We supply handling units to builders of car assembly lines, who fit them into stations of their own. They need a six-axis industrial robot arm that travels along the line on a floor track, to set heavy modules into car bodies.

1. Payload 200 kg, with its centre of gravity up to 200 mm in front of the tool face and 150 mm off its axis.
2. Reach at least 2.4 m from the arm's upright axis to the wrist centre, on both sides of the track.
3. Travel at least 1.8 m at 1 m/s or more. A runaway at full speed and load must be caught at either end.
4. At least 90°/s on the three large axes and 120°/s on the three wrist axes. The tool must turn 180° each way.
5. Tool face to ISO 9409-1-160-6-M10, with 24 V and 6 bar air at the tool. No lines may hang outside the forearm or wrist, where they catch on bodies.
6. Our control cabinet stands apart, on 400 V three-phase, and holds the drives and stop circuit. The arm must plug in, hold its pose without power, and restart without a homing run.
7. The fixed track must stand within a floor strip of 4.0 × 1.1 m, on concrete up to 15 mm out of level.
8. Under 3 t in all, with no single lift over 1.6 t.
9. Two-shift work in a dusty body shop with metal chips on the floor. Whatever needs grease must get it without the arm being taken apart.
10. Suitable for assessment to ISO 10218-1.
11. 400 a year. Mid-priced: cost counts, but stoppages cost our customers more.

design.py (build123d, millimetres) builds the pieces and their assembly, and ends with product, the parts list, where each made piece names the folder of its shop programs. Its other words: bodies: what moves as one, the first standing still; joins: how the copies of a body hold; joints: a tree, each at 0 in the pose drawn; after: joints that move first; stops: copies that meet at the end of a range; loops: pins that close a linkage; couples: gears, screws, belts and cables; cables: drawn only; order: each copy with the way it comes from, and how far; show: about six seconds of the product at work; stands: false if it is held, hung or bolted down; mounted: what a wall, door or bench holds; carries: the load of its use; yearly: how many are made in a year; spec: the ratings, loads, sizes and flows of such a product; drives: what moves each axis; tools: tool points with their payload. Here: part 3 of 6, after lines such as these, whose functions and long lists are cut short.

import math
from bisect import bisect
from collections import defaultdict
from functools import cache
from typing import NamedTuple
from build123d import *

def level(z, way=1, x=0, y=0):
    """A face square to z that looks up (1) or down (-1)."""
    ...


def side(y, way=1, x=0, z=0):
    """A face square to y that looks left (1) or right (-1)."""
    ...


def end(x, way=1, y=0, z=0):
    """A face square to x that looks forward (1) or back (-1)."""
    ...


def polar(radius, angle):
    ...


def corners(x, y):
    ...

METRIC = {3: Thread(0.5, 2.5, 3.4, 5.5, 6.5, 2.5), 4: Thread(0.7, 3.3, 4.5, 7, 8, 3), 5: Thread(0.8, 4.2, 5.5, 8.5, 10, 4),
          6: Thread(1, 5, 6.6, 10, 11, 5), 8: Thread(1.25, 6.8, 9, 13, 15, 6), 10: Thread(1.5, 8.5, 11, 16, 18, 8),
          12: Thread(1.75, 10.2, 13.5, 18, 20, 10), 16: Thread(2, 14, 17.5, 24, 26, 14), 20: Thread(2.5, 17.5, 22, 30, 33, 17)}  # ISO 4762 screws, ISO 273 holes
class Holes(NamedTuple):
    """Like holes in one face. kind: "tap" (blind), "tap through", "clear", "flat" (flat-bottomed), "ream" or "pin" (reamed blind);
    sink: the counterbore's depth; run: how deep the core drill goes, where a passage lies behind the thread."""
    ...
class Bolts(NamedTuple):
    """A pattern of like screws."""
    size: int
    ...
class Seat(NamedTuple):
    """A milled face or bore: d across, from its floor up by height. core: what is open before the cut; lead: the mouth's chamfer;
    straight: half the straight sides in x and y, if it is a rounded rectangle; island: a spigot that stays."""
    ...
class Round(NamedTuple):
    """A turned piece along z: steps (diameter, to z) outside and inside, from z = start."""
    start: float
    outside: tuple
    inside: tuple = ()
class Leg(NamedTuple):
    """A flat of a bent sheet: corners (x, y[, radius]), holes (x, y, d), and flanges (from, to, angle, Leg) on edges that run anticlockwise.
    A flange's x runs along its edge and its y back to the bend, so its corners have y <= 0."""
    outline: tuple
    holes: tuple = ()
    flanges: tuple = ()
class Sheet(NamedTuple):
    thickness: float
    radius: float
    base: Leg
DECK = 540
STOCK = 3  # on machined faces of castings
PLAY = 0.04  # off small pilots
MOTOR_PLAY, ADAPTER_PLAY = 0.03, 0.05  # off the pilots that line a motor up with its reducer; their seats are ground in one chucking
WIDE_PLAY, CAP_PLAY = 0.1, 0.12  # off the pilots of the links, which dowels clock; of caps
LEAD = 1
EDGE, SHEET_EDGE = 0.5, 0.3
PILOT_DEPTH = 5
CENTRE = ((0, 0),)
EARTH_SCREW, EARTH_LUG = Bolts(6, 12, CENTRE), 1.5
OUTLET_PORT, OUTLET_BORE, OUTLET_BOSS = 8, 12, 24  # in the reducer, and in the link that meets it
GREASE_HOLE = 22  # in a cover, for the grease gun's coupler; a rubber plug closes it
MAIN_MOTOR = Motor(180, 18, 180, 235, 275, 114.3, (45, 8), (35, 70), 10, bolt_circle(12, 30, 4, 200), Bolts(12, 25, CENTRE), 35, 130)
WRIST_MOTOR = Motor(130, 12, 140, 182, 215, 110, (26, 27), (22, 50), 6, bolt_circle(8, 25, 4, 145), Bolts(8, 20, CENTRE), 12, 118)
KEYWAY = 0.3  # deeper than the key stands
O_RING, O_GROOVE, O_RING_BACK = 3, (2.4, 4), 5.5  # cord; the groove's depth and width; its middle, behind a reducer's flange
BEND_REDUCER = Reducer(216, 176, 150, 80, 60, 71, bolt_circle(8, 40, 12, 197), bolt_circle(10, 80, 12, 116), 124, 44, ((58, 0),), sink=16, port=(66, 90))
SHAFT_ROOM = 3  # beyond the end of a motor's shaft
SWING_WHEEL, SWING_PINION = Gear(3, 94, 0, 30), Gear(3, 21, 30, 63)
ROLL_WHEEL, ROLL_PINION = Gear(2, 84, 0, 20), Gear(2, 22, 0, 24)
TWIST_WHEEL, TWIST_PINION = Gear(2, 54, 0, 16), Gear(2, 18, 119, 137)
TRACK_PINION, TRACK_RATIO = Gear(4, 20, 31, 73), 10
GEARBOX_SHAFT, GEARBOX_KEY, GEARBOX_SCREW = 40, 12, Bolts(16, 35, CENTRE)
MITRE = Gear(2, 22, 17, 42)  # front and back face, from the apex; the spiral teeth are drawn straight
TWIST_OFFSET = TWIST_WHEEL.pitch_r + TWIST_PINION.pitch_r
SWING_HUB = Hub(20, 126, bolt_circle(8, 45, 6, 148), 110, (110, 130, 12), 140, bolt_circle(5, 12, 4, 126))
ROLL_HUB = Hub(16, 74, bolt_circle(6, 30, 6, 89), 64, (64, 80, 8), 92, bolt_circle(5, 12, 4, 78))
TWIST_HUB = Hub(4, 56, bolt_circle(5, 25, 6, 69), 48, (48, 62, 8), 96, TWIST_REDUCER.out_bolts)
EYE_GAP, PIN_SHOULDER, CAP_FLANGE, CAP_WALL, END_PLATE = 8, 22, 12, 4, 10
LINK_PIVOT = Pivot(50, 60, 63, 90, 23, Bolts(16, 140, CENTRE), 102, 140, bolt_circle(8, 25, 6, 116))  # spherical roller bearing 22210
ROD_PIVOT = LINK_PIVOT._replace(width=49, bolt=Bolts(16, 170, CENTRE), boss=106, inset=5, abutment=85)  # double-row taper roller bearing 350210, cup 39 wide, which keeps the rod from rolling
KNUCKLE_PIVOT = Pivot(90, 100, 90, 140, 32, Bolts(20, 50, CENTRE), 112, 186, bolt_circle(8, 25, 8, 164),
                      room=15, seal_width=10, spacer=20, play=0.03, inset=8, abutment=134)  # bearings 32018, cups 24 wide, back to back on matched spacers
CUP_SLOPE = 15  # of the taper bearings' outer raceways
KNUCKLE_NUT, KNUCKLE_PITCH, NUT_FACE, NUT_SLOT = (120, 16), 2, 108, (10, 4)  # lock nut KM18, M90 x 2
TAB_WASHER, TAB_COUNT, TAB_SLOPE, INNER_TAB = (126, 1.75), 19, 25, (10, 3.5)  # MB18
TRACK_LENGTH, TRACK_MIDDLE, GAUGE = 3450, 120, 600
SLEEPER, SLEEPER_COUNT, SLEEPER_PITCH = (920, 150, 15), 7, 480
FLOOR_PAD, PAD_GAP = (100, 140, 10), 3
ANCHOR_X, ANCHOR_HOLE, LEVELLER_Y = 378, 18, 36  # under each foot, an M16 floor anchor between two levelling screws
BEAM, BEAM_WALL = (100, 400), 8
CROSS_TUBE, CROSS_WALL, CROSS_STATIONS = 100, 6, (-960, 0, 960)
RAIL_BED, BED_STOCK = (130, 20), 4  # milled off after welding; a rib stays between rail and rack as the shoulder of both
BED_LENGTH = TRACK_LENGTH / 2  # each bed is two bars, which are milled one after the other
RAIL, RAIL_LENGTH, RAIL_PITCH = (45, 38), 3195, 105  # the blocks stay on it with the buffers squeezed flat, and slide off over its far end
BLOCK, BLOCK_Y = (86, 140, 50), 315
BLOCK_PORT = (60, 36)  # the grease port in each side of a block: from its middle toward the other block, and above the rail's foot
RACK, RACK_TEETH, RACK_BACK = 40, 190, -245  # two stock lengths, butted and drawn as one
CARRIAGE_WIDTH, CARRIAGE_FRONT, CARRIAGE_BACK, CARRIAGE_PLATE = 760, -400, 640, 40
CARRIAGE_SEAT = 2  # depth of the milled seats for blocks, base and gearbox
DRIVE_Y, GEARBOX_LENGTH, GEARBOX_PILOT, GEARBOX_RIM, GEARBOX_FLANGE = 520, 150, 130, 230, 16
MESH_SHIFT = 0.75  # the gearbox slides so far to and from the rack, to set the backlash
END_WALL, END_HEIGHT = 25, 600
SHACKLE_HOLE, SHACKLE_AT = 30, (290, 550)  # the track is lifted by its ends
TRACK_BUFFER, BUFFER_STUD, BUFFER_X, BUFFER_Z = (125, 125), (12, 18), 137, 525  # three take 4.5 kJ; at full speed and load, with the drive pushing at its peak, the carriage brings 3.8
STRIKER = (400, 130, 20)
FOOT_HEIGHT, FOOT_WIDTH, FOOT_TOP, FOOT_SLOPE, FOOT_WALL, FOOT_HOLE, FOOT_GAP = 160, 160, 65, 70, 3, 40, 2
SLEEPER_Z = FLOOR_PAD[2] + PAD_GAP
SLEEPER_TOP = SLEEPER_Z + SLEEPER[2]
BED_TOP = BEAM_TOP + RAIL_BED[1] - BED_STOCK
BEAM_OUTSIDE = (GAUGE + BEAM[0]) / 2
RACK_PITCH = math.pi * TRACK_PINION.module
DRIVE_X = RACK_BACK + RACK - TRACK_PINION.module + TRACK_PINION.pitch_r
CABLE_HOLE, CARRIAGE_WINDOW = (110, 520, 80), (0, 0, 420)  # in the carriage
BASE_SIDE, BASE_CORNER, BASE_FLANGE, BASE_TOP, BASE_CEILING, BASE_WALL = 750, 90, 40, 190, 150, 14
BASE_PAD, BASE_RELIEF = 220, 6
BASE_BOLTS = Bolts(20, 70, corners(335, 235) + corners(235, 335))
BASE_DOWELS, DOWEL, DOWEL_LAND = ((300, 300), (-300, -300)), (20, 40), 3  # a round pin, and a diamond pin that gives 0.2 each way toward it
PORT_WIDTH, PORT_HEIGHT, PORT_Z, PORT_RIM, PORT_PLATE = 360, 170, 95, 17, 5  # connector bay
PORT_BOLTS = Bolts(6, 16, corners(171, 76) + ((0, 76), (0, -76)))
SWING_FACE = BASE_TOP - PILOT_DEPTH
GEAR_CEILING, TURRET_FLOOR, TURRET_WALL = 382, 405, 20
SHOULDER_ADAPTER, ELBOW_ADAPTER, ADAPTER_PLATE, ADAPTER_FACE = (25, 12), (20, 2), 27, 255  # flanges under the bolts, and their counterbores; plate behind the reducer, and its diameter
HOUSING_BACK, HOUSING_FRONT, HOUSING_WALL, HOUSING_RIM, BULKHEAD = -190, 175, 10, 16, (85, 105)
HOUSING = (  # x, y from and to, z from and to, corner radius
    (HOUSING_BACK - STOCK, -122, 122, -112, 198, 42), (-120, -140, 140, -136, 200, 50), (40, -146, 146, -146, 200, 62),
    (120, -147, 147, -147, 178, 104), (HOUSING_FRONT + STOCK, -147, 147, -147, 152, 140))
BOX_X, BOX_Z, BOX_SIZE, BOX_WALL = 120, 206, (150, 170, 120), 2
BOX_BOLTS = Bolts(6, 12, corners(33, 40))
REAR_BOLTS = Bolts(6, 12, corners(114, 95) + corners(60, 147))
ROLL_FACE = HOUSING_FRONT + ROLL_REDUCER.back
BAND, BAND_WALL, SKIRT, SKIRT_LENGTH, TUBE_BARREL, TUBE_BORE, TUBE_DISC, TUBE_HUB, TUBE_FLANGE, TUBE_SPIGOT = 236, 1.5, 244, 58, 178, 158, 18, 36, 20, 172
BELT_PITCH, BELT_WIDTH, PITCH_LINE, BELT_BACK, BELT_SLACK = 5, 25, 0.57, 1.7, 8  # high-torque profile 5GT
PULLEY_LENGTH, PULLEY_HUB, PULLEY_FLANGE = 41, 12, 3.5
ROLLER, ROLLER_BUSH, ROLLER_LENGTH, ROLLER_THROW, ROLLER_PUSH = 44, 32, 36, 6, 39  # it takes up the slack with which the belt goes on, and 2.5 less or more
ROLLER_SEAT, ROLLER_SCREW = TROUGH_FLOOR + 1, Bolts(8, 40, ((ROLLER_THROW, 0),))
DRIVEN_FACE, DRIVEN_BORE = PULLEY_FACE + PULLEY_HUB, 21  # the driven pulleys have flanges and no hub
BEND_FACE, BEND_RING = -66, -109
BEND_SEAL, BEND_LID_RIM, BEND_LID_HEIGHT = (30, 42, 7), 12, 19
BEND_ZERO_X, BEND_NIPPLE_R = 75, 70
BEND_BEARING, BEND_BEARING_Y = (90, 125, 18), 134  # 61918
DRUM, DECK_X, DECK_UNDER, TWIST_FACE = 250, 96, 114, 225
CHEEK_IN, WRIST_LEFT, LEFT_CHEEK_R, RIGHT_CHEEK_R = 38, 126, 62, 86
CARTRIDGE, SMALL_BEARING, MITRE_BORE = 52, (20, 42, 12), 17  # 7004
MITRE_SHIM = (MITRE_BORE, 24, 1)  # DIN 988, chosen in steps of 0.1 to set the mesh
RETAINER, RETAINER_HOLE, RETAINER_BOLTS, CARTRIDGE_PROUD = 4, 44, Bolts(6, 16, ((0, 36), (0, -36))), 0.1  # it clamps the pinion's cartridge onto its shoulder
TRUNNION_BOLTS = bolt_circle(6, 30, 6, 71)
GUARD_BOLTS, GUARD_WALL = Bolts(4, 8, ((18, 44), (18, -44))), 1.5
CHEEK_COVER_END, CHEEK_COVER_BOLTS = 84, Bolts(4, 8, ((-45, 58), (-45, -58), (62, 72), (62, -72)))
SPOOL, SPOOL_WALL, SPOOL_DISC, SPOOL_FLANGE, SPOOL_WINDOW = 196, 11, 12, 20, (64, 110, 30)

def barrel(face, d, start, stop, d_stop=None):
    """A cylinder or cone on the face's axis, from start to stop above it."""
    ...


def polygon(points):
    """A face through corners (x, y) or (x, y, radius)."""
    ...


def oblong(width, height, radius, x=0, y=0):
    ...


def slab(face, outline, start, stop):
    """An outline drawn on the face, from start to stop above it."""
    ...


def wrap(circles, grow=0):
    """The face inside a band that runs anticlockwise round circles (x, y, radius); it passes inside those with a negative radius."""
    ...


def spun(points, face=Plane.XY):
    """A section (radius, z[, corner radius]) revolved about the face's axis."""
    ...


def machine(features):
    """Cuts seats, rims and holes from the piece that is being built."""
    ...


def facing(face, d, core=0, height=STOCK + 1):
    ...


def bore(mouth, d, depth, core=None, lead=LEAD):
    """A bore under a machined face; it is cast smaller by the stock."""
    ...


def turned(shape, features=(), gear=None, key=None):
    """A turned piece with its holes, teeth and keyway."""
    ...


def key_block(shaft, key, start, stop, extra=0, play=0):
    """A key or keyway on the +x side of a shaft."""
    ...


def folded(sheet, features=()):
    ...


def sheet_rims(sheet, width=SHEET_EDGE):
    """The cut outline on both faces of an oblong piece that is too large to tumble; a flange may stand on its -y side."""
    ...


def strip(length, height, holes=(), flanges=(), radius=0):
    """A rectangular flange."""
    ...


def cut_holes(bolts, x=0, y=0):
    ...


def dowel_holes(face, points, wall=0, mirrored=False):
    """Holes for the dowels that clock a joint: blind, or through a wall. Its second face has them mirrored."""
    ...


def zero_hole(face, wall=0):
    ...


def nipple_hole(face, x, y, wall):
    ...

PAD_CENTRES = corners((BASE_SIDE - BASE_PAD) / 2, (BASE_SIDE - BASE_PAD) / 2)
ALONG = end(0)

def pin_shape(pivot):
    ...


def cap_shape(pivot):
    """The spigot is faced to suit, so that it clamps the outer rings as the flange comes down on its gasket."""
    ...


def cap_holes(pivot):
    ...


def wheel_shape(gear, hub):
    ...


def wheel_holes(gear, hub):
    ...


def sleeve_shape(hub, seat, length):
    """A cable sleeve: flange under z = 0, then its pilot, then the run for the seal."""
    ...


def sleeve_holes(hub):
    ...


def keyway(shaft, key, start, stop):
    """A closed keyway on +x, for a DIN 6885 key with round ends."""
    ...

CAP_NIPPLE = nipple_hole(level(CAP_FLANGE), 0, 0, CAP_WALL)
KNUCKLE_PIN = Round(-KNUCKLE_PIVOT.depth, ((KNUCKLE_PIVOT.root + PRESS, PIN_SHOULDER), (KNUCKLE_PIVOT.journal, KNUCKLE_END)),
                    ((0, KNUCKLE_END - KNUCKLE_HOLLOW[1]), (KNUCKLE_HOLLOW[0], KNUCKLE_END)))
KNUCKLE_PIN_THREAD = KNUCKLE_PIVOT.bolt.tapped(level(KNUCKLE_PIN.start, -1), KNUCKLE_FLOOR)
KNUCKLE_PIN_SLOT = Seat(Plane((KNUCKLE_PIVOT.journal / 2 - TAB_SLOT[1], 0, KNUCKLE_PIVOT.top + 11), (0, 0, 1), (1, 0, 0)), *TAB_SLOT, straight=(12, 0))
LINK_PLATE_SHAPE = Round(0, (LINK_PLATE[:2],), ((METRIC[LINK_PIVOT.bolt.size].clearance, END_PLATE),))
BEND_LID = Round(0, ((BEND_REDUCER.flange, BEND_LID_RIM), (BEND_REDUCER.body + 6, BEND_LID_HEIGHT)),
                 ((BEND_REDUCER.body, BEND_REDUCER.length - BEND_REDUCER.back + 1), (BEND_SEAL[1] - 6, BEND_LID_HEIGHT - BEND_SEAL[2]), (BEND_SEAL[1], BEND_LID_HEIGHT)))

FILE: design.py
BEND_LID_CUTS = [BEND_REDUCER.case_bolts.clear(level(BEND_LID_RIM), BEND_LID_RIM), nipple_hole(level(BEND_LID_HEIGHT), 0, BEND_NIPPLE_R, BEND_LID_HEIGHT - BEND_LID.inside[0][1])]
SWING_SLEEVE = sleeve_shape(SWING_HUB, SWING_FACE - BASE_CEILING, TURRET_FLOOR + 6 - BASE_CEILING)
ROLL_SLEEVE = sleeve_shape(ROLL_HUB, TUBE_DISC, ROLL_FACE + TUBE_DISC - BULKHEAD[0] - 5)
TWIST_SLEEVE = sleeve_shape(TWIST_HUB, SPOOL_DISC, TWIST_FACE + SPOOL_DISC - DECK_X - 4)
SWING_PINION_SHAPE = Round(0, ((54, SWING_PINION.start), (SWING_PINION.tip_d, SWING_PINION.stop)), ((MAIN_MOTOR.shaft[0], SWING_PINION.stop),))
ROLL_PINION_SHAPE = Round(0, ((ROLL_PINION.tip_d, ROLL_PINION.stop),), ((WRIST_MOTOR.shaft[0], ROLL_PINION.stop),))
TRACK_PINION_SHAPE = Round(0, ((64, TRACK_PINION.start), (TRACK_PINION.tip_d, TRACK_PINION.stop)), ((GEARBOX_SHAFT, TRACK_PINION.stop),))

JOURNAL, RACE, RACE_WIDTH = SMALL_BEARING
SHAFT_END, SHAFT_COLLAR, MITRE_KEY, MITRE_SCREW = MITRE.start + EDGE, 26, 5, Bolts(6, 16, CENTRE)
MITRE_PLATE = (26, 3, MITRE_SCREW.size)
CROSS_BEARINGS, UPRIGHT_BEARINGS = ((MITRE.stop + MITRE_SHIM[2], outer) for outer in (68, 98))
CROSS_SPACER, PINION_SPACER = (Round(inner + RACE_WIDTH, ((SHAFT_COLLAR, outer),), ((JOURNAL + 0.2, outer),)) for inner, outer in (CROSS_BEARINGS, UPRIGHT_BEARINGS))  # their length sets the preload
PULLEY_SEAT, PULLEY_BORE = DRIVEN_FACE - TWIST_OFFSET, 24
CROSS_END = PULLEY_SEAT + DRIVEN_BORE - 1
MITRE_STEP = (MITRE_BORE - PLAY / 2, CROSS_BEARINGS[0] + EDGE)  # it ends inside the bearing, so that the shim bears on the inner ring
CROSS_SHAFT = Round(SHAFT_END, (MITRE_STEP, (JOURNAL, CROSS_BEARINGS[1] + RACE_WIDTH), (SHAFT_COLLAR, PULLEY_SEAT), (WRIST_MOTOR.shaft[0] - PLAY / 2, CROSS_END)))
PINION_SHAFT = Round(SHAFT_END, (MITRE_STEP, (JOURNAL, UPRIGHT_BEARINGS[1] + RACE_WIDTH), (SHAFT_COLLAR, TWIST_PINION.start), (TWIST_PINION.tip_d, TWIST_PINION.stop)))
MITRE_KEYWAY = keyway(MITRE_BORE, MITRE_KEY, MITRE.start + 2, MITRE.stop - 1)
PULLEY_KEYWAY = keyway(WRIST_MOTOR.shaft[0], WRIST_MOTOR.key, PULLEY_SEAT + 1, CROSS_END - 1)
MITRE_THREAD = MITRE_SCREW.tapped(level(SHAFT_END, -1), MITRE_PLATE[1] + EDGE)
CROSS_SHAFT_CUTS = [MITRE_KEYWAY, PULLEY_KEYWAY, MITRE_THREAD, MITRE_SCREW.tapped(level(CROSS_END), MITRE_PLATE[1] + 1)]
PINION_SHAFT_CUTS = [MITRE_KEYWAY, MITRE_THREAD]


def bearing_bores(bearings, stop):
    return (RACE, bearings[0] + RACE_WIDTH), (RACE - 7, bearings[1]), (RACE, stop)


TRUNNION_LIP = BEND_BEARING_Y + BEND_BEARING[2] - TWIST_OFFSET
TRUNNION = Round(MITRE.stop, ((CARTRIDGE - PLAY, WRIST_LEFT - TWIST_OFFSET), (BEND_BEARING[0], TRUNNION_LIP), (BEND_BEARING[0] + 8, TRUNNION_LIP + 3)), bearing_bores(CROSS_BEARINGS, TRUNNION_LIP + 3))
TRUNNION_HOLES = TRUNNION_BOLTS.clear(level(TRUNNION_LIP + 3), TRUNNION_LIP + 3 + TWIST_OFFSET - WRIST_LEFT, 9)
CARTRIDGE_END = DECK_UNDER + CARTRIDGE_PROUD
PINION_CARTRIDGE = Round(MITRE.stop, ((CARTRIDGE - PLAY, CARTRIDGE_END),), bearing_bores(UPRIGHT_BEARINGS, CARTRIDGE_END))


@cache
def make_link_pin():
    return turned(pin_shape(LINK_PIVOT))


@cache
def make_rod_pin():
    return turned(pin_shape(ROD_PIVOT))


@cache
def make_knuckle_pin():
    return turned(KNUCKLE_PIN, [KNUCKLE_PIN_THREAD, KNUCKLE_PIN_SLOT])


@cache
def make_link_end_plate():
    return turned(LINK_PLATE_SHAPE)


@cache
def make_link_cap():
    return turned(cap_shape(LINK_PIVOT), [cap_holes(LINK_PIVOT), CAP_NIPPLE])


@cache
def make_rod_cap():
    return turned(cap_shape(ROD_PIVOT), [cap_holes(ROD_PIVOT), CAP_NIPPLE])


@cache
def make_knuckle_cap():
    return turned(cap_shape(KNUCKLE_PIVOT), [cap_holes(KNUCKLE_PIVOT), CAP_NIPPLE])


@cache
def make_bend_lid():
    return turned(BEND_LID, BEND_LID_CUTS)


@cache
def make_cross_spacer():
    return turned(CROSS_SPACER)


@cache
def make_pinion_spacer():
    return turned(PINION_SPACER)


@cache
def make_swing_wheel():
    return turned(wheel_shape(SWING_WHEEL, SWING_HUB), [wheel_holes(SWING_WHEEL, SWING_HUB)], SWING_WHEEL)


@cache
def make_roll_wheel():
    return turned(wheel_shape(ROLL_WHEEL, ROLL_HUB), [wheel_holes(ROLL_WHEEL, ROLL_HUB)], ROLL_WHEEL)


@cache
def make_twist_wheel():
    return turned(wheel_shape(TWIST_WHEEL, TWIST_HUB), [wheel_holes(TWIST_WHEEL, TWIST_HUB)], TWIST_WHEEL)


@cache
def make_swing_sleeve():
    return turned(SWING_SLEEVE, [sleeve_holes(SWING_HUB)])


@cache
def make_roll_sleeve():
    return turned(ROLL_SLEEVE, [sleeve_holes(ROLL_HUB)])


@cache
def make_twist_sleeve():
    return turned(TWIST_SLEEVE, [sleeve_holes(TWIST_HUB)])


@cache
def make_swing_pinion():
    return turned(SWING_PINION_SHAPE, gear=SWING_PINION, key=MAIN_MOTOR.key)


@cache
def make_roll_pinion():
    return turned(ROLL_PINION_SHAPE, gear=ROLL_PINION, key=WRIST_MOTOR.key)


@cache
def make_track_pinion():
    return turned(TRACK_PINION_SHAPE, gear=TRACK_PINION, key=GEARBOX_KEY)


@cache
def make_cross_shaft():
    return turned(CROSS_SHAFT, CROSS_SHAFT_CUTS)


@cache
def make_pinion_shaft():
    return turned(PINION_SHAFT, PINION_SHAFT_CUTS, TWIST_PINION)


@cache
def make_wrist_trunnion():
    return turned(TRUNNION, [TRUNNION_HOLES])


@cache
def make_pinion_cartridge():
    return turned(PINION_CARTRIDGE)


# ---------------------------------------------------------------- end plates for shafts: diameter, thickness, screw

PINION_PLATE, PULLEY_PLATE = (46, 4, MAIN_MOTOR.end_screw.size), (30, 3, WRIST_MOTOR.end_screw.size)


@cache
def make_end_plate(d, thickness, screw):
    with BuildPart() as part:
        with BuildSketch():
            Circle(d / 2)
            Circle(METRIC[screw].clearance / 2, mode=Mode.SUBTRACT)
        extrude(amount=thickness)
    return part.part


# ---------------------------------------------------------------- sheet pieces of the arm

GLAND_THREAD, GLAND_HOLE = 32, 32.5  # M32 x 1.5 cable gland
SOCKET_WIDTH, SOCKET_16B, SOCKET_24B = 35, (82, 103), (112, 130)  # heavy connectors: length of the cut-out, and between the screws
SOCKET_X, SOCKET_PITCH = -140, 95  # they stand upright in a row, with 42 between their latches for a lever's swing and a finger
SOCKET_FACES = [Plane((SOCKET_X + SOCKET_PITCH * k, 0, PORT_PLATE), (0, 1, 0), (0, 0, 1)) for k in range(3)]  # axes 1 to 3, axes 4 to 6, signals
SOCKET_SIZES = SOCKET_24B, SOCKET_16B, SOCKET_16B
BOARD, BOARD_X, BOARD_BOLTS, STANDOFF = (130, 76, 1.6), 116, Bolts(3, 6, corners(60, 33) + ((0, 33), (0, -33))), (4.2, 12)
CELL_Y, CELL_PEGS = 19.5, ((23.25, -6), (-23.25, 6))  # holder for an AA cell
BOARD_INLETS, BOARD_OUTLETS = ((-11, 5), (11, 5)), [(17 * k, -20) for k in range(-3, 4)]
STANDOFF_POINTS = [(BOARD_X + y, x) for x, y in BOARD_BOLTS.points]  # the board stands upright too
CONNECTOR_PLATE = Sheet(PORT_PLATE, 0, Leg(oblong(PORT_WIDTH, PORT_HEIGHT, 12), cut_holes(PORT_BOLTS) + tuple((x, y, STANDOFF[0]) for x, y in STANDOFF_POINTS)))
CONNECTOR_RIMS = sheet_rims(CONNECTOR_PLATE)


def socket_bolts(size):
    return Bolts(4, 10, corners(size[1] / 2, 16))


SOCKET_WINDOWS = [oblong(SOCKET_WIDTH, size[0], 3, face.origin.X) for face, size in zip(SOCKET_FACES, SOCKET_SIZES)]
SOCKET_THREADS = [socket_bolts(size).tapped_through(face, PORT_PLATE) for face, size in zip(SOCKET_FACES, SOCKET_SIZES)]


@cache
def make_connector_plate():
    with BuildPart() as part:
        add(folded(CONNECTOR_PLATE, CONNECTOR_RIMS + SOCKET_THREADS))
        for window in SOCKET_WINDOWS:
            extrude(polygon(window), CONNECTOR_PLATE.thickness, mode=Mode.SUBTRACT)
    return part.part


@cache
def make_encoder_board():
    with BuildPart() as part:
        with BuildSketch():
            Rectangle(*BOARD[:2])
            with Locations(*BOARD_BOLTS.points):
                Circle(1.6, mode=Mode.SUBTRACT)
            with Locations((0, CELL_Y)), Locations(*CELL_PEGS):
                Circle(1.3, mode=Mode.SUBTRACT)
        extrude(amount=BOARD[2])
    return part.part


REAR_GLANDS = ((50, -58), (0, -58), (-50, -58))

REAR_COVER = Sheet(3, 3, Leg(oblong(HOUSING[0][2] - HOUSING[0][1], HOUSING[0][4] - HOUSING[0][3], HOUSING[0][5]), cut_holes(REAR_BOLTS) + tuple((x, y, GLAND_HOLE) for x, y in REAR_GLANDS)))
REAR_RIMS = sheet_rims(REAR_COVER)

BEND_ROOM = 2 * BOX_WALL
BOX_HALF, BOX_ACROSS, BOX_RISE, BOX_LIP, BOX_GLAND_Z = BOX_SIZE[0] / 2 - BEND_ROOM, BOX_SIZE[1] / 2 - BEND_ROOM - 1, BOX_SIZE[2] - BOX_WALL - 2 * BEND_ROOM, 16, 55
LID_BOLTS, VALVE_BOLTS, VALVE = Bolts(4, 8, corners(BOX_HALF - 8, 60)), Bolts(4, 12, ((0, 62), (0, -62))), (44, 136, 70)
CLINCH_HOLE, VALVE_FOOT = 5.4, 7
BOX_FLANGE = strip(2 * BOX_ACROSS, BOX_LIP, tuple((BOX_ACROSS + y, x - BOX_HALF, CLINCH_HOLE) for x, y in LID_BOLTS.points if x > 0), radius=3)
BOX_END = strip(2 * BOX_ACROSS, BOX_RISE, ((BOX_ACROSS, BEND_ROOM - BOX_GLAND_Z, GLAND_HOLE),), (((0, -BOX_RISE), (2 * BOX_ACROSS, -BOX_RISE), 90, BOX_FLANGE),))
BOX_FLOOR = corners(BOX_HALF, BOX_ACROSS)
JUNCTION_BOX = Sheet(BOX_WALL, BOX_WALL, Leg(BOX_FLOOR, cut_holes(BOX_BOLTS) + tuple((x, y, CLINCH_HOLE) for x, y in VALVE_BOLTS.points),
                                             ((BOX_FLOOR[3], BOX_FLOOR[0], 90, BOX_END), (BOX_FLOOR[1], BOX_FLOOR[2], 90, BOX_END))))
BOX_NUTS = [level(z, -1, x, y) for z, bolts in ((BOX_SIZE[2] - 2 * BOX_WALL, LID_BOLTS), (0, VALVE_BOLTS)) for x, y in bolts.points]
LID_TOP, LID_SIDE = corners(BOX_SIZE[0] / 2, BOX_SIZE[1] / 2 - BEND_ROOM), strip(BOX_SIZE[0], BOX_SIZE[2] - BEND_ROOM, radius=3)
BOX_LID = Sheet(BOX_WALL, BOX_WALL, Leg(LID_TOP, cut_holes(LID_BOLTS), ((LID_TOP[0], LID_TOP[1], -90, LID_SIDE), (LID_TOP[2], LID_TOP[3], -90, LID_SIDE))))

GUARD_FOOT, GUARD_HALF = CHEEK_IN - 2 * GUARD_WALL, 58
CABLE_GUARD = Sheet(GUARD_WALL, GUARD_WALL, Leg(
    ((2, -GUARD_HALF, 3), (GUARD_FOOT, -GUARD_HALF), (GUARD_FOOT, GUARD_HALF), (2, GUARD_HALF, 3), (2, 28, 3), (26, 28, 14), (26, -28, 14), (2, -28, 3)),
    cut_holes(GUARD_BOLTS), (((GUARD_FOOT, -GUARD_HALF), (GUARD_FOOT, GUARD_HALF), 90, strip(2 * GUARD_HALF, 150, radius=55)),)))
CHEEK_COVER_R = RIGHT_CHEEK_R - 1
CHEEK_COVER = Sheet(GUARD_WALL, 0, Leg(((CHEEK_COVER_END, -CHEEK_COVER_R, 10), (CHEEK_COVER_END, CHEEK_COVER_R, 10), (-CHEEK_COVER_R, CHEEK_COVER_R, 80), (-CHEEK_COVER_R, -CHEEK_COVER_R, 80)),
                                       cut_holes(CHEEK_COVER_BOLTS)))


@cache
def make_rear_cover():
    return folded(REAR_COVER, REAR_RIMS)


@cache
def make_junction_box():
    return folded(JUNCTION_BOX)


@cache
def make_box_lid():
    return folded(BOX_LID)


@cache
def make_cable_guard():
    return folded(CABLE_GUARD)


@cache
def make_cheek_cover():
    return folded(CHEEK_COVER)


@cache
def make_cartridge_retainer():
    above, below = ((x, y, 9) for x, y in RETAINER_BOLTS.points)
    ring = (0, 0, CARTRIDGE / 2 + 1)
    with BuildPart() as part:
        with BuildSketch():
            add(wrap((ring, above, ring, below)))
            Circle(RETAINER_HOLE / 2, mode=Mode.SUBTRACT)
            with Locations(*RETAINER_BOLTS.points):
                Circle(METRIC[RETAINER_BOLTS.size].clearance / 2, mode=Mode.SUBTRACT)
        extrude(amount=RETAINER)
    return part.part


# ---------------------------------------------------------------- track

SLEEPER_Y = [TRACK_MIDDLE + SLEEPER_PITCH * (k - (SLEEPER_COUNT - 1) / 2) for k in range(SLEEPER_COUNT)]
LEVELLER, LOCK_NUT = Bolts(16, 50, corners(ANCHOR_X, LEVELLER_Y)), (24, 14.8)  # it lifts the sleeper by up to 17
PAD_PLATE = Sheet(FLOOR_PAD[2], 0, Leg(oblong(*FLOOR_PAD[:2], 8), ((0, 0, ANCHOR_HOLE),)))
SLEEPER_PLATE = Sheet(SLEEPER[2], 0, Leg(oblong(*SLEEPER[:2], 10), tuple((x, 0, ANCHOR_HOLE) for x in (ANCHOR_X, -ANCHOR_X))))
TOE_BOLTS, TOE_FACES = Bolts(5, 12, ((-55, 0), (55, 0))), [end(way * SLEEPER[0] / 2, way, z=SLEEPER[2] / 2) for way in (1, -1)]
SLEEPER_THREADS = [LEVELLER.tapped_through(level(SLEEPER[2]), SLEEPER[2]), *(TOE_BOLTS.tapped(face, FOOT_WALL) for face in TOE_FACES)]

FOOT_HALF, FOOT_DROP = FOOT_WIDTH / 2 - 2 * FOOT_WALL, FOOT_HEIGHT - 2 * FOOT_WALL - FOOT_GAP
FOOT_REACH = SLEEPER[0] / 2 - BEAM_OUTSIDE - FOOT_GAP + FOOT_WALL
FOOT_RAMP = (FOOT_REACH - FOOT_TOP - 2 * FOOT_WALL) / math.cos(math.radians(FOOT_SLOPE))
FOOT_KNEE, FOOT_FACE = polar(FOOT_RAMP, FOOT_SLOPE)[1], 2 * FOOT_HALF - 2
FOOT_PLAN = ((0, -FOOT_HALF), (FOOT_TOP, -FOOT_HALF), (FOOT_TOP, FOOT_HALF), (0, FOOT_HALF))
FOOT_SIDE = ((0, 0), (0, -FOOT_DROP), (FOOT_REACH, -FOOT_DROP), (FOOT_REACH, -FOOT_KNEE), (FOOT_TOP + 7, -5), (FOOT_TOP, 0))
TOE_HEIGHT = FOOT_DROP - FOOT_KNEE
FOOT_TOE = strip(FOOT_FACE, TOE_HEIGHT, cut_holes(TOE_BOLTS, FOOT_FACE / 2, SLEEPER_Z + SLEEPER[2] / 2 - FOOT_GAP - TOE_HEIGHT))
FOOT = Sheet(FOOT_WALL, FOOT_WALL, Leg(FOOT_PLAN, ((FOOT_TOP / 2, 0, FOOT_HOLE),), (
    ((FOOT_TOP, -FOOT_FACE / 2), (FOOT_TOP, FOOT_FACE / 2), -FOOT_SLOPE, strip(FOOT_FACE, FOOT_RAMP, (), (((0, -FOOT_RAMP), (FOOT_FACE, -FOOT_RAMP), FOOT_SLOPE - 90, FOOT_TOE),))),
    (FOOT_PLAN[0], FOOT_PLAN[1], -90, Leg(FOOT_SIDE)), (FOOT_PLAN[2], FOOT_PLAN[3], -90, Leg(tuple((FOOT_TOP - x, y) for x, y in reversed(FOOT_SIDE)))))))

TRAY_X, TRAY_WIDTH, TRAY_LENGTH, TRAY_Z = CABLE_HOLE[0], 130, 2040, SLEEPER_TOP + CROSS_TUBE
CHAIN_END, CHAIN_ROOM, CHAIN_SCREWS, CHAIN_GRIP = (110, 80, 64), (76, 52), corners(45, 25), 15  # end bracket of the energy chain
HANGER, HANGER_WALL, HANGER_Y = (100, 60), 4, 340  # between the carriage and the chain's moving end
TRAY_BOLTS = Bolts(6, 8, tuple((x, y + v) for y in CROSS_STATIONS[::2] for x, v in CHAIN_SCREWS))
FIXED_END_BOLTS, MOVING_END_BOLTS = Bolts(6, 25, CHAIN_SCREWS), Bolts(6, 90, CHAIN_SCREWS)
HANGER_HOLES = MOVING_END_BOLTS.clear(level(HANGER[1] / 2), HANGER[1])
TRAY_FLOOR = corners(TRAY_WIDTH / 2, TRAY_LENGTH / 2)
CABLE_TRAY = Sheet(2, 2, Leg(TRAY_FLOOR, cut_holes(TRAY_BOLTS) + cut_holes(FIXED_END_BOLTS),
                             tuple((TRAY_FLOOR[a], TRAY_FLOOR[b], 90, strip(TRAY_LENGTH, 50, radius=8)) for a, b in ((3, 0), (1, 2)))))
CROSS_THREADS = FIXED_END_BOLTS.tapped_through(level(CROSS_TUBE / 2, 1, TRAY_X), CROSS_WALL)

FEED_Z = TRAY_Z + CABLE_TRAY.thickness + CHAIN_END[2] / 2
END_PLATE_SHEET = Sheet(END_WALL, 0, Leg(oblong(2 * BEAM_OUTSIDE + 20, END_HEIGHT - 10, 20, 0, END_HEIGHT / 2 + 5),
                                         tuple((way * x, z, d) for x, z, d in ((TRAY_X, FEED_Z, CABLE_HOLE[2]), (*SHACKLE_AT, SHACKLE_HOLE)) for way in (1, -1))))
END_RIMS = sheet_rims(END_PLATE_SHEET, EDGE)
END_EARTH = Holes(level(0, -1, TRAY_X + 80, FEED_Z), CENTRE, EARTH_SCREW.size, END_WALL, "tap through")
END_THREADS = Holes(level(END_WALL), tuple((x, BUFFER_Z) for x in (BUFFER_X, 0, -BUFFER_X)), BUFFER_STUD[0], END_WALL, "tap through")

RAIL_BOLTS = Bolts(12, 35, tuple((0, RAIL_PITCH * k) for k in range(-15, 16)))
RACK_LENGTH = RACK_TEETH * RACK_PITCH
RACK_BOLTS = Bolts(8, 45, tuple((14, RACK_PITCH * k - RACK_LENGTH / 2) for k in range(5, RACK_TEETH, 10)))
PLAIN_BED = BEAM[0] - 30
RACK_BED_X = RAIL_BED[0] / 2 - PLAIN_BED / 2
BED_FACE = level(RAIL_BED[1] / 2 - BED_STOCK)
RIB = (RAIL[0] / 2 - RACK_BED_X, RACK_BACK + GAUGE / 2 - RACK_BED_X)
RAIL_BED_STRIPS, RACK_BED_STRIPS = ((-PLAIN_BED / 2, PLAIN_BED / 2),), ((-RAIL_BED[0] / 2, RIB[0]), (RIB[1], RAIL_BED[0] / 2))
TRACK_ZERO_AT = ((RAIL[0] / 2 - GAUGE / 2 + RACK_BACK) / 2, 410)
RAIL_BED_HOLES, RACK_BED_HOLES = ([RAIL_BOLTS.tapped_through(level(BED_FACE.origin.Z, 1, x, -TRACK_MIDDLE), RAIL_BED[1] - BED_STOCK)] for x in (0, -RACK_BED_X))
RACK_BED_HOLES += [RACK_BOLTS.tapped_through(level(BED_FACE.origin.Z, 1, RIB[1], DRIVE_Y - TRACK_MIDDLE), RAIL_BED[1] - BED_STOCK),
                   zero_hole(level(RAIL_BED[1] / 2, 1, sum(RIB) / 2, TRACK_ZERO_AT[1] - TRACK_MIDDLE))]

CARRIAGE_LENGTH, CARRIAGE_Y = CARRIAGE_BACK - CARRIAGE_FRONT, (CARRIAGE_BACK + CARRIAGE_FRONT) / 2
CARRIAGE_BLANK = Sheet(CARRIAGE_PLATE, 0, Leg(oblong(CARRIAGE_WIDTH, CARRIAGE_LENGTH, 20, 0, CARRIAGE_Y), (CABLE_HOLE, CARRIAGE_WINDOW, (DRIVE_X, DRIVE_Y, GEARBOX_PILOT - 2 * STOCK))))
BLOCK_BOLTS, GEARBOX_BOLTS = Bolts(10, 40, corners(30, 30)), Bolts(12, 40, tuple(polar(102, 90 * k) for k in range(4)))
DECK_FACE, SEAT_GRIP = level(CARRIAGE_PLATE - CARRIAGE_SEAT), CARRIAGE_PLATE - 2 * CARRIAGE_SEAT
BLOCK_HOLES = [BLOCK_BOLTS.clear(level(DECK_FACE.origin.Z, 1, x, y), SEAT_GRIP, 11) for x, y in corners(GAUGE / 2, BLOCK_Y)]
SKIRT_BOLTS, SKIRT_DROP = Bolts(8, 16, ((-380, 0), (0, 0), (380, 0))), 240
SKIRT_FACES = [end(way * CARRIAGE_WIDTH / 2, way, CARRIAGE_Y, CARRIAGE_PLATE / 2) for way in (1, -1)]
STRIKER_BOLTS, STRIKER_SINK = Bolts(12, 30, ((-45, 0), (45, 0))), 13  # the middle buffer meets the plate over their heads
STRIKER_FACES = [Plane((0, y, CARRIAGE_PLATE / 2), (-sign, 0, 0), (0, sign, 0)) for sign, y in ((-1, CARRIAGE_FRONT), (1, CARRIAGE_BACK))]
STRIKER_PLATE = Sheet(STRIKER[2], 0, Leg(oblong(*STRIKER[:2], 15, 0, BUFFER_Z - DECK + CARRIAGE_PLATE / 2)))
STRIKER_HOLES, STRIKER_RIMS = STRIKER_BOLTS.clear(level(STRIKER[2]), STRIKER[2], STRIKER_SINK), sheet_rims(STRIKER_PLATE, EDGE)
SCRAPER_BOLTS, SCRAPER_DROP, SCRAPER_PLAY = Bolts(6, 12, ((-25, 0), (25, 0))), 70, 1
SCRAPER_FACES = [Plane(face.origin + Vector(x, 0), face.x_dir, face.z_dir) for face in STRIKER_FACES for x in (-GAUGE / 2, GAUGE / 2)]
SCRAPER_SIDE = ((RAIL[0] / 2 + SCRAPER_PLAY, BED_TOP + RAIL[1] + SCRAPER_PLAY - DECK + SEAT_GRIP / 2), (RAIL[0] / 2 + SCRAPER_PLAY, -SCRAPER_DROP), (BLOCK[0] / 2, -SCRAPER_DROP, 4), (BLOCK[0] / 2, 15, 4))
RAIL_SCRAPER = Sheet(3, 0, Leg((*SCRAPER_SIDE, *((-x, *rest) for x, *rest in reversed(SCRAPER_SIDE))), cut_holes(SCRAPER_BOLTS)))
GEARBOX_FACE = level(DECK_FACE.origin.Z, 1, DRIVE_X, DRIVE_Y)
BRUSH, BRUSH_AT = (16, 56), (RACK_BACK + RACK + 8, 388)  # it spreads grease on the rack's teeth
BRUSH_NIPPLE = nipple_hole(level(CARRIAGE_PLATE), *BRUSH_AT, CARRIAGE_PLATE)
SHROUD_HALF, SHROUD_DROP, SHROUD_REACH, SHROUD_X, SHROUD_WALL = 50, 84, 81, DRIVE_X + 57, 2  # round the track pinion
SHROUD_BOLTS, SHROUD_FACE = Bolts(6, 12, ((0, -35), (0, 35))), level(0, -1, SHROUD_X + SHROUD_WALL + 15, DRIVE_Y)
SHROUD_BACK = ((SHROUD_HALF, -2 * SHROUD_WALL), (-SHROUD_HALF, -2 * SHROUD_WALL), (-SHROUD_HALF, -SHROUD_DROP), (SHROUD_HALF, -SHROUD_DROP))
SHROUD_SIDE = strip(SHROUD_DROP - 9, SHROUD_REACH, radius=3)
PINION_SHROUD = Sheet(SHROUD_WALL, SHROUD_WALL, Leg(SHROUD_BACK, (), (
    (SHROUD_BACK[0], SHROUD_BACK[1], -90, strip(2 * SHROUD_HALF, 26, tuple((SHROUD_HALF + y, -15, METRIC[SHROUD_BOLTS.size].clearance) for _, y in SHROUD_BOLTS.points), radius=3)),
    (SHROUD_BACK[2], SHROUD_BACK[3], 90, strip(2 * SHROUD_HALF, SHROUD_REACH, radius=3)),
    ((-SHROUD_HALF, -7), (-SHROUD_HALF, 2 - SHROUD_DROP), 90, SHROUD_SIDE), ((SHROUD_HALF, 2 - SHROUD_DROP), (SHROUD_HALF, -7), 90, SHROUD_SIDE))))
CARRIAGE_CUTS = [
    *(Seat(level(DECK_FACE.origin.Z, 1, x, y), 50, CARRIAGE_SEAT, straight=(BASE_PAD / 2 - 30,) * 2) for x, y in PAD_CENTRES),
    *(Seat(level(CARRIAGE_SEAT, -1, x, y), 32, CARRIAGE_SEAT, straight=(BLOCK[0] / 2 - 10, BLOCK[1] / 2 - 10)) for x, y in corners(GAUGE / 2, BLOCK_Y)),
    facing(GEARBOX_FACE, GEARBOX_RIM + 4, GEARBOX_PILOT - 2 * STOCK, CARRIAGE_SEAT), bore(GEARBOX_FACE, GEARBOX_PILOT, DECK_FACE.origin.Z, lead=0)._replace(straight=(MESH_SHIFT, 0)),
    GEARBOX_BOLTS.tapped_through(GEARBOX_FACE, DECK_FACE.origin.Z), *BLOCK_HOLES, BRUSH_NIPPLE, zero_hole(level(CARRIAGE_PLATE, 1, *TRACK_ZERO_AT), CARRIAGE_PLATE),
    BASE_BOLTS.tapped_through(DECK_FACE, DECK_FACE.origin.Z), Holes(DECK_FACE, BASE_DOWELS, DOWEL[0], SEAT_GRIP, "ream"),
    *(SKIRT_BOLTS.tapped(face, 3) for face in SKIRT_FACES), *(STRIKER_BOLTS.tapped(face, STRIKER[2] - STRIKER_SINK) for face in STRIKER_FACES), SHROUD_BOLTS.tapped(SHROUD_FACE, SHROUD_WALL),
    *(SCRAPER_BOLTS.tapped(face, RAIL_SCRAPER.thickness) for face in SCRAPER_FACES), MOVING_END_BOLTS.tapped(level(0, -1, TRAY_X, HANGER_Y), CHAIN_GRIP + HANGER[1]),
    *sheet_rims(CARRIAGE_BLANK, LEAD)]
SKIRT_HALF = CARRIAGE_LENGTH / 2 - 30
SKIRT_PORTS = [(way * (BLOCK_Y - BLOCK_PORT[0]) + shift, BED_TOP + BLOCK_PORT[1] - DECK + SEAT_GRIP / 2)
               for way in (1, -1) for shift in (CARRIAGE_Y, -CARRIAGE_Y)]  # two of them lie over nipples, whichever side the skirt is on
CARRIAGE_SKIRT = Sheet(3, 3, Leg(((SKIRT_HALF, 18, 8), (-SKIRT_HALF, 18, 8), (-SKIRT_HALF, -SKIRT_DROP), (SKIRT_HALF, -SKIRT_DROP)), cut_holes(SKIRT_BOLTS) + tuple((x, z, GREASE_HOLE) for x, z in SKIRT_PORTS),
                                 (((-SKIRT_HALF, -SKIRT_DROP), (SKIRT_HALF, -SKIRT_DROP), -90, strip(2 * SKIRT_HALF, 18)),)))
SKIRT_RIMS = sheet_rims(CARRIAGE_SKIRT)


def bar(face, width, height, length, wall=0, features=()):
    """A flat bar or a rectangular tube along the face's axis."""
    with BuildPart() as part:
        with BuildSketch(face):
            if wall:
                RectangleRounded(width, height, 2 * wall)
                RectangleRounded(width - 2 * wall, height - 2 * wall, wall, mode=Mode.SUBTRACT)
            else:
                Rectangle(width, height)
        extrude(amount=length / 2, both=True)
        machine(features)
    return part.part


@cache
def make_track_beam():
    return bar(side(0), *BEAM, TRACK_LENGTH, BEAM_WALL)


@cache
def make_cross_tube():
    return bar(ALONG, CROSS_TUBE, CROSS_TUBE, GAUGE - BEAM[0], CROSS_WALL, [CROSS_THREADS])


@cache
def make_chain_hanger():
    return bar(ALONG, *HANGER, CHAIN_END[0], HANGER_WALL, [HANGER_HOLES])


def bar_holes(patterns, sign):
    """The holes of a bed that fall on its near (-1) or far (1) bar, from that bar's middle."""
    halves = [(holes, tuple(p for p in holes.points if sign * (holes.face.origin.Y + p[1]) > 0)) for holes in patterns]
    return [holes._replace(face=Plane(Pos(0, -sign * BED_LENGTH / 2) * holes.face.location), points=points) for holes, points in halves if points]


def bed(width, strips, holes):
    with BuildPart() as part:
        add(bar(side(0), width, RAIL_BED[1], BED_LENGTH))
        with BuildSketch(BED_FACE):
            for left, right in strips:
                with Locations(((left + right) / 2, 0)):
                    Rectangle(right - left, BED_LENGTH)
        extrude(amount=BED_STOCK, mode=Mode.SUBTRACT)
        machine(holes)
    return part.part


@cache
def make_rail_bed():
    return bed(PLAIN_BED, RAIL_BED_STRIPS, bar_holes(RAIL_BED_HOLES, -1))


@cache
def make_far_rail_bed():
    return bed(PLAIN_BED, RAIL_BED_STRIPS, bar_holes(RAIL_BED_HOLES, 1))


@cache
def make_rack_bed():
    return bed(RAIL_BED[0], RACK_BED_STRIPS, bar_holes(RACK_BED_HOLES, -1))


@cache
def make_far_rack_bed():
    return bed(RAIL_BED[0], RACK_BED_STRIPS, bar_holes(RACK_BED_HOLES, 1))


@cache
def make_sleeper():
    return folded(SLEEPER_PLATE, SLEEPER_THREADS)


@cache
def make_floor_pad():
    return folded(PAD_PLATE)


@cache
def make_rail_scraper():
    return folded(RAIL_SCRAPER)


@cache
def make_foot():
    return folded(FOOT)


@cache
def make_cable_tray():
    return folded(CABLE_TRAY)


@cache
def make_track_end():
    return folded(END_PLATE_SHEET, [*END_RIMS, END_THREADS, END_EARTH])


@cache
def make_carriage_plate():
    return folded(CARRIAGE_BLANK, CARRIAGE_CUTS)


@cache
def make_carriage_skirt():
    return folded(CARRIAGE_SKIRT, SKIRT_RIMS)


@cache
def make_striker_plate():
    return folded(STRIKER_PLATE, [*STRIKER_RIMS, STRIKER_HOLES])


@cache
def make_pinion_shroud():
    return folded(PINION_SHROUD)


# ---------------------------------------------------------------- bought: motors and reducers

RUNNING = 0.06  # inside bought units
ROTOR_TAIL = 20


def solid_of(*solids, less=(), features=()):
    with BuildPart() as part:
        add(list(solids))
        if less:
            add(list(less), mode=Mode.SUBTRACT)
        machine(features)
    return part.part


def hexagon(across, start, stop):
    return slab(Plane.XY, polygon([polar(across / math.sqrt(3), 60 * k) for k in range(6)]), start, stop)


def plug_at(motor):
    """The mouths of the power plug and of the encoder plug; both look toward -z."""
    return (motor.square / 2 + 14, 0, -motor.stator - 8), (motor.square * 0.34 + 12, 0, -motor.encoder - 2)


@cache
def make_stator(motor):
    half, (x, _, z) = motor.square / 2, plug_at(motor)[0]
    octagon = polygon([(*polar((half - 2) / math.cos(math.pi / 8), 22.5 + 45 * k), 10) for k in range(8)])
    return solid_of(
        slab(Plane.XY, polygon(oblong(motor.square, motor.square, 14)), -motor.flange, 0), barrel(Plane.XY, motor.pilot - MOTOR_PLAY, 0, 3),
        slab(Plane.XY, octagon, -motor.stator, -motor.flange), slab(level(0, 1, x - 3), polygon(oblong(34, 34, 4)), z + 25, z + 60), barrel(level(0, 1, x), 26, z, z + 25),
        less=[barrel(Plane.XY, motor.collar[0] + RUNNING, -30, 3), barrel(Plane.XY, half + 1, 20 - motor.stator, -30), barrel(Plane.XY, ROTOR_TAIL + RUNNING, -motor.stator, -30)],
        features=[motor.bolts.clear(level(-motor.flange, -1), motor.flange)])


def rotor_thread(motor):
    return motor.end_screw.tapped(level(motor.shaft[1]), 4)


@cache
def make_rotor(motor):
    (collar, shoulder), (d, tip) = motor.collar, motor.shaft
    return solid_of(barrel(Plane.XY, ROTOR_TAIL, 15 - motor.encoder, -30), barrel(Plane.XY, motor.square / 2, 20 + RUNNING - motor.stator, -30 - RUNNING),
                    barrel(Plane.XY, collar, -40, shoulder), barrel(Plane.XY, d - PLAY / 2, shoulder, tip), key_block(d, motor.key, shoulder + 3, tip - 3, play=PLAY / 2), features=[rotor_thread(motor)])


@cache
def make_brake(motor):
    r = motor.square / 2 - 7
    return solid_of(spun(((ROTOR_TAIL / 2 + 1, -motor.stator), (ROTOR_TAIL / 2 + 1, -motor.brake), (r, -motor.brake, 5), (r, -motor.stator))))


@cache
def make_encoder(motor):
    r, (x, _, z) = motor.square * 0.34, plug_at(motor)[1]
    return solid_of(spun(((ROTOR_TAIL / 2 + 1, -motor.brake), (ROTOR_TAIL / 2 + 1, 12 - motor.encoder), (0, 12 - motor.encoder), (0, -motor.encoder), (r, -motor.encoder, 8), (r, -motor.brake))),
                    slab(level(0, 1, x - 5), polygon(oblong(28, 20, 3)), z + 14, z + 30), barrel(level(0, 1, x), 16, z, z + 14))


def case_holes(reducer):
    """Bolts pass the flange from the output's side on a hollow reducer, else from the motor's side."""
    face = level(-reducer.front) if reducer.hollow else level(-reducer.back, -1)
    return reducer.case_bolts.clear(face, reducer.back - reducer.front)


def output_holes(reducer):
    if reducer.sink:
        return reducer.out_bolts.clear(level(-reducer.length, -1), reducer.length, reducer.sink)
    return Holes(Plane.XY, reducer.out_bolts.points, reducer.out_bolts.size, 2 * reducer.out_bolts.size + 3, "tap")


def ring_collar(d, middle, grow=0):
    return barrel(Plane.XY, d + 6 + grow, middle - 6 - grow / 2, middle + 6 + grow / 2)


@cache
def make_motor_o_ring(motor):
    return solid_of(Solid.make_torus((motor.o_ring + O_RING) / 2, O_RING / 2, level(O_RING / 2 - O_GROOVE[0])))


@cache
def make_o_ring(reducer):
    return solid_of(Solid.make_torus(reducer.body / 2 - O_GROOVE[0] + O_RING / 2, O_RING / 2, level(-reducer.back - O_RING_BACK)))


@cache
def make_reducer_case(reducer):
    groove = spun(oblong(2 * O_GROOVE[0], O_GROOVE[1], 0, reducer.body / 2, -reducer.back - O_RING_BACK))
    room = [barrel(Plane.XY, reducer.out - WIDE_PLAY + RUNNING, -reducer.length, 0), ring_collar(reducer.out, -reducer.length / 2, 2 * RUNNING)]
    return solid_of(barrel(Plane.XY, reducer.body - (WIDE_PLAY if reducer.hollow else ADAPTER_PLAY), -reducer.length, -reducer.back),
                    barrel(Plane.XY, reducer.flange, -reducer.back, -reducer.front), barrel(Plane.XY, reducer.body - WIDE_PLAY, -reducer.front, -PILOT_DEPTH - 3),
                    less=[*room, groove], features=[case_holes(reducer)])


def input_nose(reducer):
    return -3 * reducer.out_bolts.size - 12


@cache
def make_reducer_output(reducer):
    nose = input_nose(reducer)
    room = [barrel(Plane.XY, reducer.input_d + RUNNING, -reducer.length, nose + 1), ring_collar(reducer.input_d, nose - 12, 2 * RUNNING)]
    if reducer.port:  # the grease's way through the cycloid is drawn as one hole
        room.append(barrel(level(0, 1, *polar(*reducer.port)), OUTLET_PORT, -reducer.length, 0))
    return solid_of(barrel(Plane.XY, reducer.out - WIDE_PLAY, -reducer.length, 0), ring_collar(reducer.out, -reducer.length / 2),
                    less=room + ([barrel(Plane.XY, reducer.hollow, nose, 0)] if reducer.hollow else []), features=[output_holes(reducer), dowel_holes(Plane.XY, reducer.dowels)])


def input_shaft(reducer, rear):
    nose = input_nose(reducer)
    return barrel(Plane.XY, reducer.input_d, rear, nose), ring_collar(reducer.input_d, nose - 12)


def hub_face(reducer, hub):
    return level(-reducer.length - hub.proud, -1)


def hub_threads(reducer, hub, wheel):
    return hub.bolts.tapped(hub_face(reducer, hub), wheel.stop)


@cache
def make_hollow_input(reducer, hub, wheel):
    face = hub_face(reducer, hub)
    return solid_of(*input_shaft(reducer, face.origin.Z), barrel(face, hub.spigot - PLAY, 0, 6), less=[barrel(face, reducer.hollow, -200, 6)], features=[hub_threads(reducer, hub, wheel)])


def motor_socket(face):
    """The keyed bore for a main motor's shaft."""
    d, depth = MAIN_MOTOR.shaft[0], MAIN_MOTOR.shaft[1] - ADAPTER_PLATE + SHAFT_ROOM
    return [barrel(face, d, -depth, 0), face * key_block(d, MAIN_MOTOR.key, -depth, 0, KEYWAY)]


@cache
def make_keyed_input(reducer):
    return solid_of(*input_shaft(reducer, -reducer.length), less=motor_socket(level(-reducer.length, -1)))


BEND_STUB, STUB_LENGTH = level(-DRIVEN_FACE - BEND_FACE, -1), DRIVEN_BORE - 1
BEND_STUB_THREAD = MITRE_SCREW.tapped(BEND_STUB.offset(STUB_LENGTH), MITRE_PLATE[1] + 1)


@cache
def make_bend_input():
    d = WRIST_MOTOR.shaft[0]
    return solid_of(*input_shaft(BEND_REDUCER, -BEND_REDUCER.length), barrel(Plane.XY, BEND_SEAL[0], BEND_STUB.origin.Z, -BEND_REDUCER.length), barrel(BEND_STUB, d - PLAY / 2, 0, STUB_LENGTH),
                    BEND_STUB * key_block(d, WRIST_MOTOR.key, 1, STUB_LENGTH - 1, play=PLAY / 2), features=[BEND_STUB_THREAD])


GEARBOX_TOP = level(GEARBOX_LENGTH)
GEARBOX_SHOULDER = BED_TOP + 1 + TRACK_PINION.stop - DECK
GEARBOX_HOLES = GEARBOX_BOLTS.clear(level(GEARBOX_FLANGE), GEARBOX_FLANGE)
GEARBOX_THREADS = MAIN_MOTOR.bolts.tapped_through(GEARBOX_TOP, 20)
GEARBOX_SHAFT_THREAD = GEARBOX_SCREW.tapped(level(GEARBOX_SHOULDER - TRACK_PINION.stop + 1, -1), END_PLATE)
GEARBOX_SPLIT, GEARBOX_INPUT = 60, GEARBOX_LENGTH - ADAPTER_PLATE


@cache
def make_gearbox_case():
    square = polygon(oblong(MAIN_MOTOR.square, MAIN_MOTOR.square, 14))
    return solid_of(barrel(Plane.XY, GEARBOX_RIM, 0, GEARBOX_FLANGE), slab(GEARBOX_TOP, square, -20, 0), barrel(Plane.XY, 160, 0, GEARBOX_LENGTH), barrel(Plane.XY, GEARBOX_PILOT - WIDE_PLAY, -20, 0),
                    less=[barrel(Plane.XY, 56 + RUNNING, -20, GEARBOX_LENGTH), ring_collar(56, 25, 2 * RUNNING), ring_collar(56, 72, 2 * RUNNING), barrel(GEARBOX_TOP, MAIN_MOTOR.pilot, -10, 0)],
                    features=[GEARBOX_HOLES, GEARBOX_THREADS])


@cache
def make_gearbox_output():
    d, tip = GEARBOX_SHAFT, GEARBOX_SHAFT_THREAD.face.origin.Z
    return solid_of(barrel(Plane.XY, 56, GEARBOX_SHOULDER, GEARBOX_SPLIT - 1), ring_collar(56, 25), barrel(Plane.XY, d - PLAY / 2, tip, 0),
                    key_block(d, GEARBOX_KEY, tip + 3, GEARBOX_SHOULDER - 3, play=PLAY / 2), less=[barrel(Plane.XY, 30 + RUNNING, 35, GEARBOX_SPLIT)], features=[GEARBOX_SHAFT_THREAD])


@cache
def make_gearbox_input():
    return solid_of(barrel(Plane.XY, 56, GEARBOX_SPLIT, GEARBOX_INPUT), barrel(Plane.XY, 30, 36, GEARBOX_SPLIT), ring_collar(56, 72), less=motor_socket(level(GEARBOX_INPUT)))


# ---------------------------------------------------------------- bought: bearings, seals, belts, gears

LINK_BEARING = LINK_PIVOT.journal, LINK_PIVOT.outside, LINK_PIVOT.width
KNUCKLE_SPACERS = (KNUCKLE_PIVOT.journal + 0.2, KNUCKLE_PIVOT.journal + 14), (KNUCKLE_PIVOT.outside - 14, KNUCKLE_PIVOT.outside - 0.2)


def parting_d(bearing):
    return round(bearing[0] + 0.32 * (bearing[1] - bearing[0]))


def rolling_row(bearing, grow=0):
    """The room of the balls or rollers, which ties the rings together along the axis."""
    bore_d, outside, width = bearing
    return barrel(Plane.XY, bore_d + 0.7 * (outside - bore_d) + grow, width / 4 - grow / 2, 3 * width / 4 + grow / 2)


@cache
def make_inner_ring(bearing):
    return solid_of(barrel(Plane.XY, parting_d(bearing), 0, bearing[2]), rolling_row(bearing), less=[barrel(Plane.XY, bearing[0], 0, bearing[2])])


@cache
def make_outer_ring(bearing):
    return solid_of(barrel(Plane.XY, bearing[1], 0, bearing[2]), less=[barrel(Plane.XY, parting_d(bearing) + RUNNING, 0, bearing[2]), rolling_row(bearing, RUNNING)])


def raceway(pivot, less=0):
    """A taper bearing's outer raceway (radius, z), from the cup's thin edge: one slope in a bearing of a pair, two in a double-row one."""
    thin, run = pivot.abutment / 2 - EDGE - less, pivot.width / (1 if pivot.spacer else 2) - pivot.inset
    row = [(thin, pivot.inset), (thin - run * math.tan(math.radians(CUP_SLOPE)), pivot.inset + run)]
    return row if pivot.spacer else [*row, (thin, pivot.width - pivot.inset)]


@cache
def make_cone(pivot):
    """The inner ring of a taper bearing with its rollers and cage, drawn as one; its wide rib stands on z = 0."""
    r, rib, width = pivot.journal / 2, parting_d((pivot.journal, pivot.outside)) / 2 + 2, pivot.width
    rollers, cage = raceway(pivot, RUNNING / 2), pivot.inset / 2
    wide_end = [(rib, 0), (rib, cage), (rollers[0][0] - 1, cage)]
    far_end = [(rib - 1, width - 2), (rib - 3, width)] if pivot.spacer else [(x, width - z) for x, z in reversed(wide_end)]
    if pivot.spacer:
        rollers[1] = (rollers[1][0] + 2 * math.tan(math.radians(CUP_SLOPE)), width - 2)
    return solid_of(spun(((r, 0), *wide_end, *rollers, *far_end, (r, width))))


@cache
def make_cup(pivot):
    inside = raceway(pivot)
    return solid_of(spun(((pivot.outside / 2, inside[0][1]), (pivot.outside / 2, inside[-1][1]), *reversed(inside))))


@cache
def make_lip_seal(seal):
    r, outside, width = seal[0] / 2, seal[1] / 2, seal[2]
    return solid_of(spun(((r + 1, 0), (outside, 0), (outside, width), (outside - 2, width), (outside - 2, 2), (r + 3, 2), (r + 2, width - 1), (r - 0.2, width - 2), (r - 0.2, width - 3))))


@cache
def make_ring(inside, outside, width):
    return solid_of(barrel(Plane.XY, outside, 0, width), less=[barrel(Plane.XY, inside, 0, width)])


@cache
def make_knuckle_nut():
    (d, width), r = KNUCKLE_NUT, KNUCKLE_PIVOT.journal / 2
    slots = [Rot(0, 0, 90 * k) * slab(Plane.XY, polygon(oblong(2 * NUT_SLOT[1], NUT_SLOT[0], 0, d / 2)), 0, width) for k in range(4)]
    return solid_of(spun(((r, 0), (NUT_FACE / 2, 0), (d / 2, 3.5), (d / 2, width), (r, width))), less=slots)

@cache
def make_tab_washer():
    """The inner tab lies on +x, in the pin's slot; the outer tab there is bent into a slot of the nut."""
    (d, t), r, face, (width, reach) = TAB_WASHER, KNUCKLE_PIVOT.journal / 2, NUT_FACE / 2, INNER_TAB
    rise, floor = (d / 2 - face) * math.tan(math.radians(TAB_SLOPE)), KNUCKLE_NUT[0] / 2 - NUT_SLOT[1] + 0.1
    tab, bent = (slab(Plane.XZ, polygon(((face - 2, t), (face - 2, 0), *section)), 1 - width / 2, width / 2 - 1) for section in (
        ((face, 0), (d / 2, rise), (d / 2, rise + t), (face, t)), ((floor + t, 0, 2), (floor + t, 9), (floor, 9), (floor, t))))
    return solid_of(make_ring(2 * r, NUT_FACE, t), slab(Plane.XY, polygon(oblong(2 * reach, width, 0, r)), 0, t), bent, *(Rot(0, 0, 360 / TAB_COUNT * k) * tab for k in range(1, TAB_COUNT)))


def timing_pulley(belt, teeth, rims, bore_length, plate):
    """Teeth from and to, with a hub or flanges, a keyed bore and a recess for the end plate."""
    d = WRIST_MOTOR.shaft[0]
    grooves = [barrel(level(0, 1, *polar(belt.pulley_r - 0.6, 360 / belt.teeth * k)), 3.1, *teeth) for k in range(belt.teeth)]
    return solid_of(barrel(Plane.XY, 2 * belt.pulley_r, *teeth), *(barrel(Plane.XY, *rim) for rim in rims),
                    less=[*grooves, barrel(Plane.XY, d, 0, bore_length), barrel(Plane.XY, plate[0] + 2, bore_length, PULLEY_LENGTH), key_block(d, WRIST_MOTOR.key, 0, bore_length, KEYWAY)])


@cache
def make_pulley(belt):
    length, flange = PULLEY_LENGTH - PULLEY_HUB, round(2 * (belt.pulley_r + PULLEY_FLANGE))
    return timing_pulley(belt, (1.5, length - 1.5), ((flange, 0, 1.5), (flange, length - 1.5, length)), DRIVEN_BORE, MITRE_PLATE)


@cache
def make_motor_pulley(belt):
    """It has no flanges, so that the belt slides onto it."""
    return timing_pulley(belt, (PULLEY_HUB, PULLEY_LENGTH), ((44, 0, PULLEY_HUB),), PULLEY_BORE, PULLEY_PLATE)


@cache
def make_belt(belt):  # its teeth are left off
    wheels = ((0, 0, belt.pulley_r), (belt.centres, 0, belt.pulley_r), (belt.roller, belt.roller_aside, -ROLLER / 2 - BELT_BACK))
    return solid_of(slab(Plane.XY, wrap(wheels, BELT_BACK), 0, BELT_WIDTH), less=[slab(Plane.XY, wrap(wheels), 0, BELT_WIDTH)])


ROLLER_HOLE = ROLLER_SCREW.clear(level(ROLLER_LENGTH), ROLLER_LENGTH, 15)
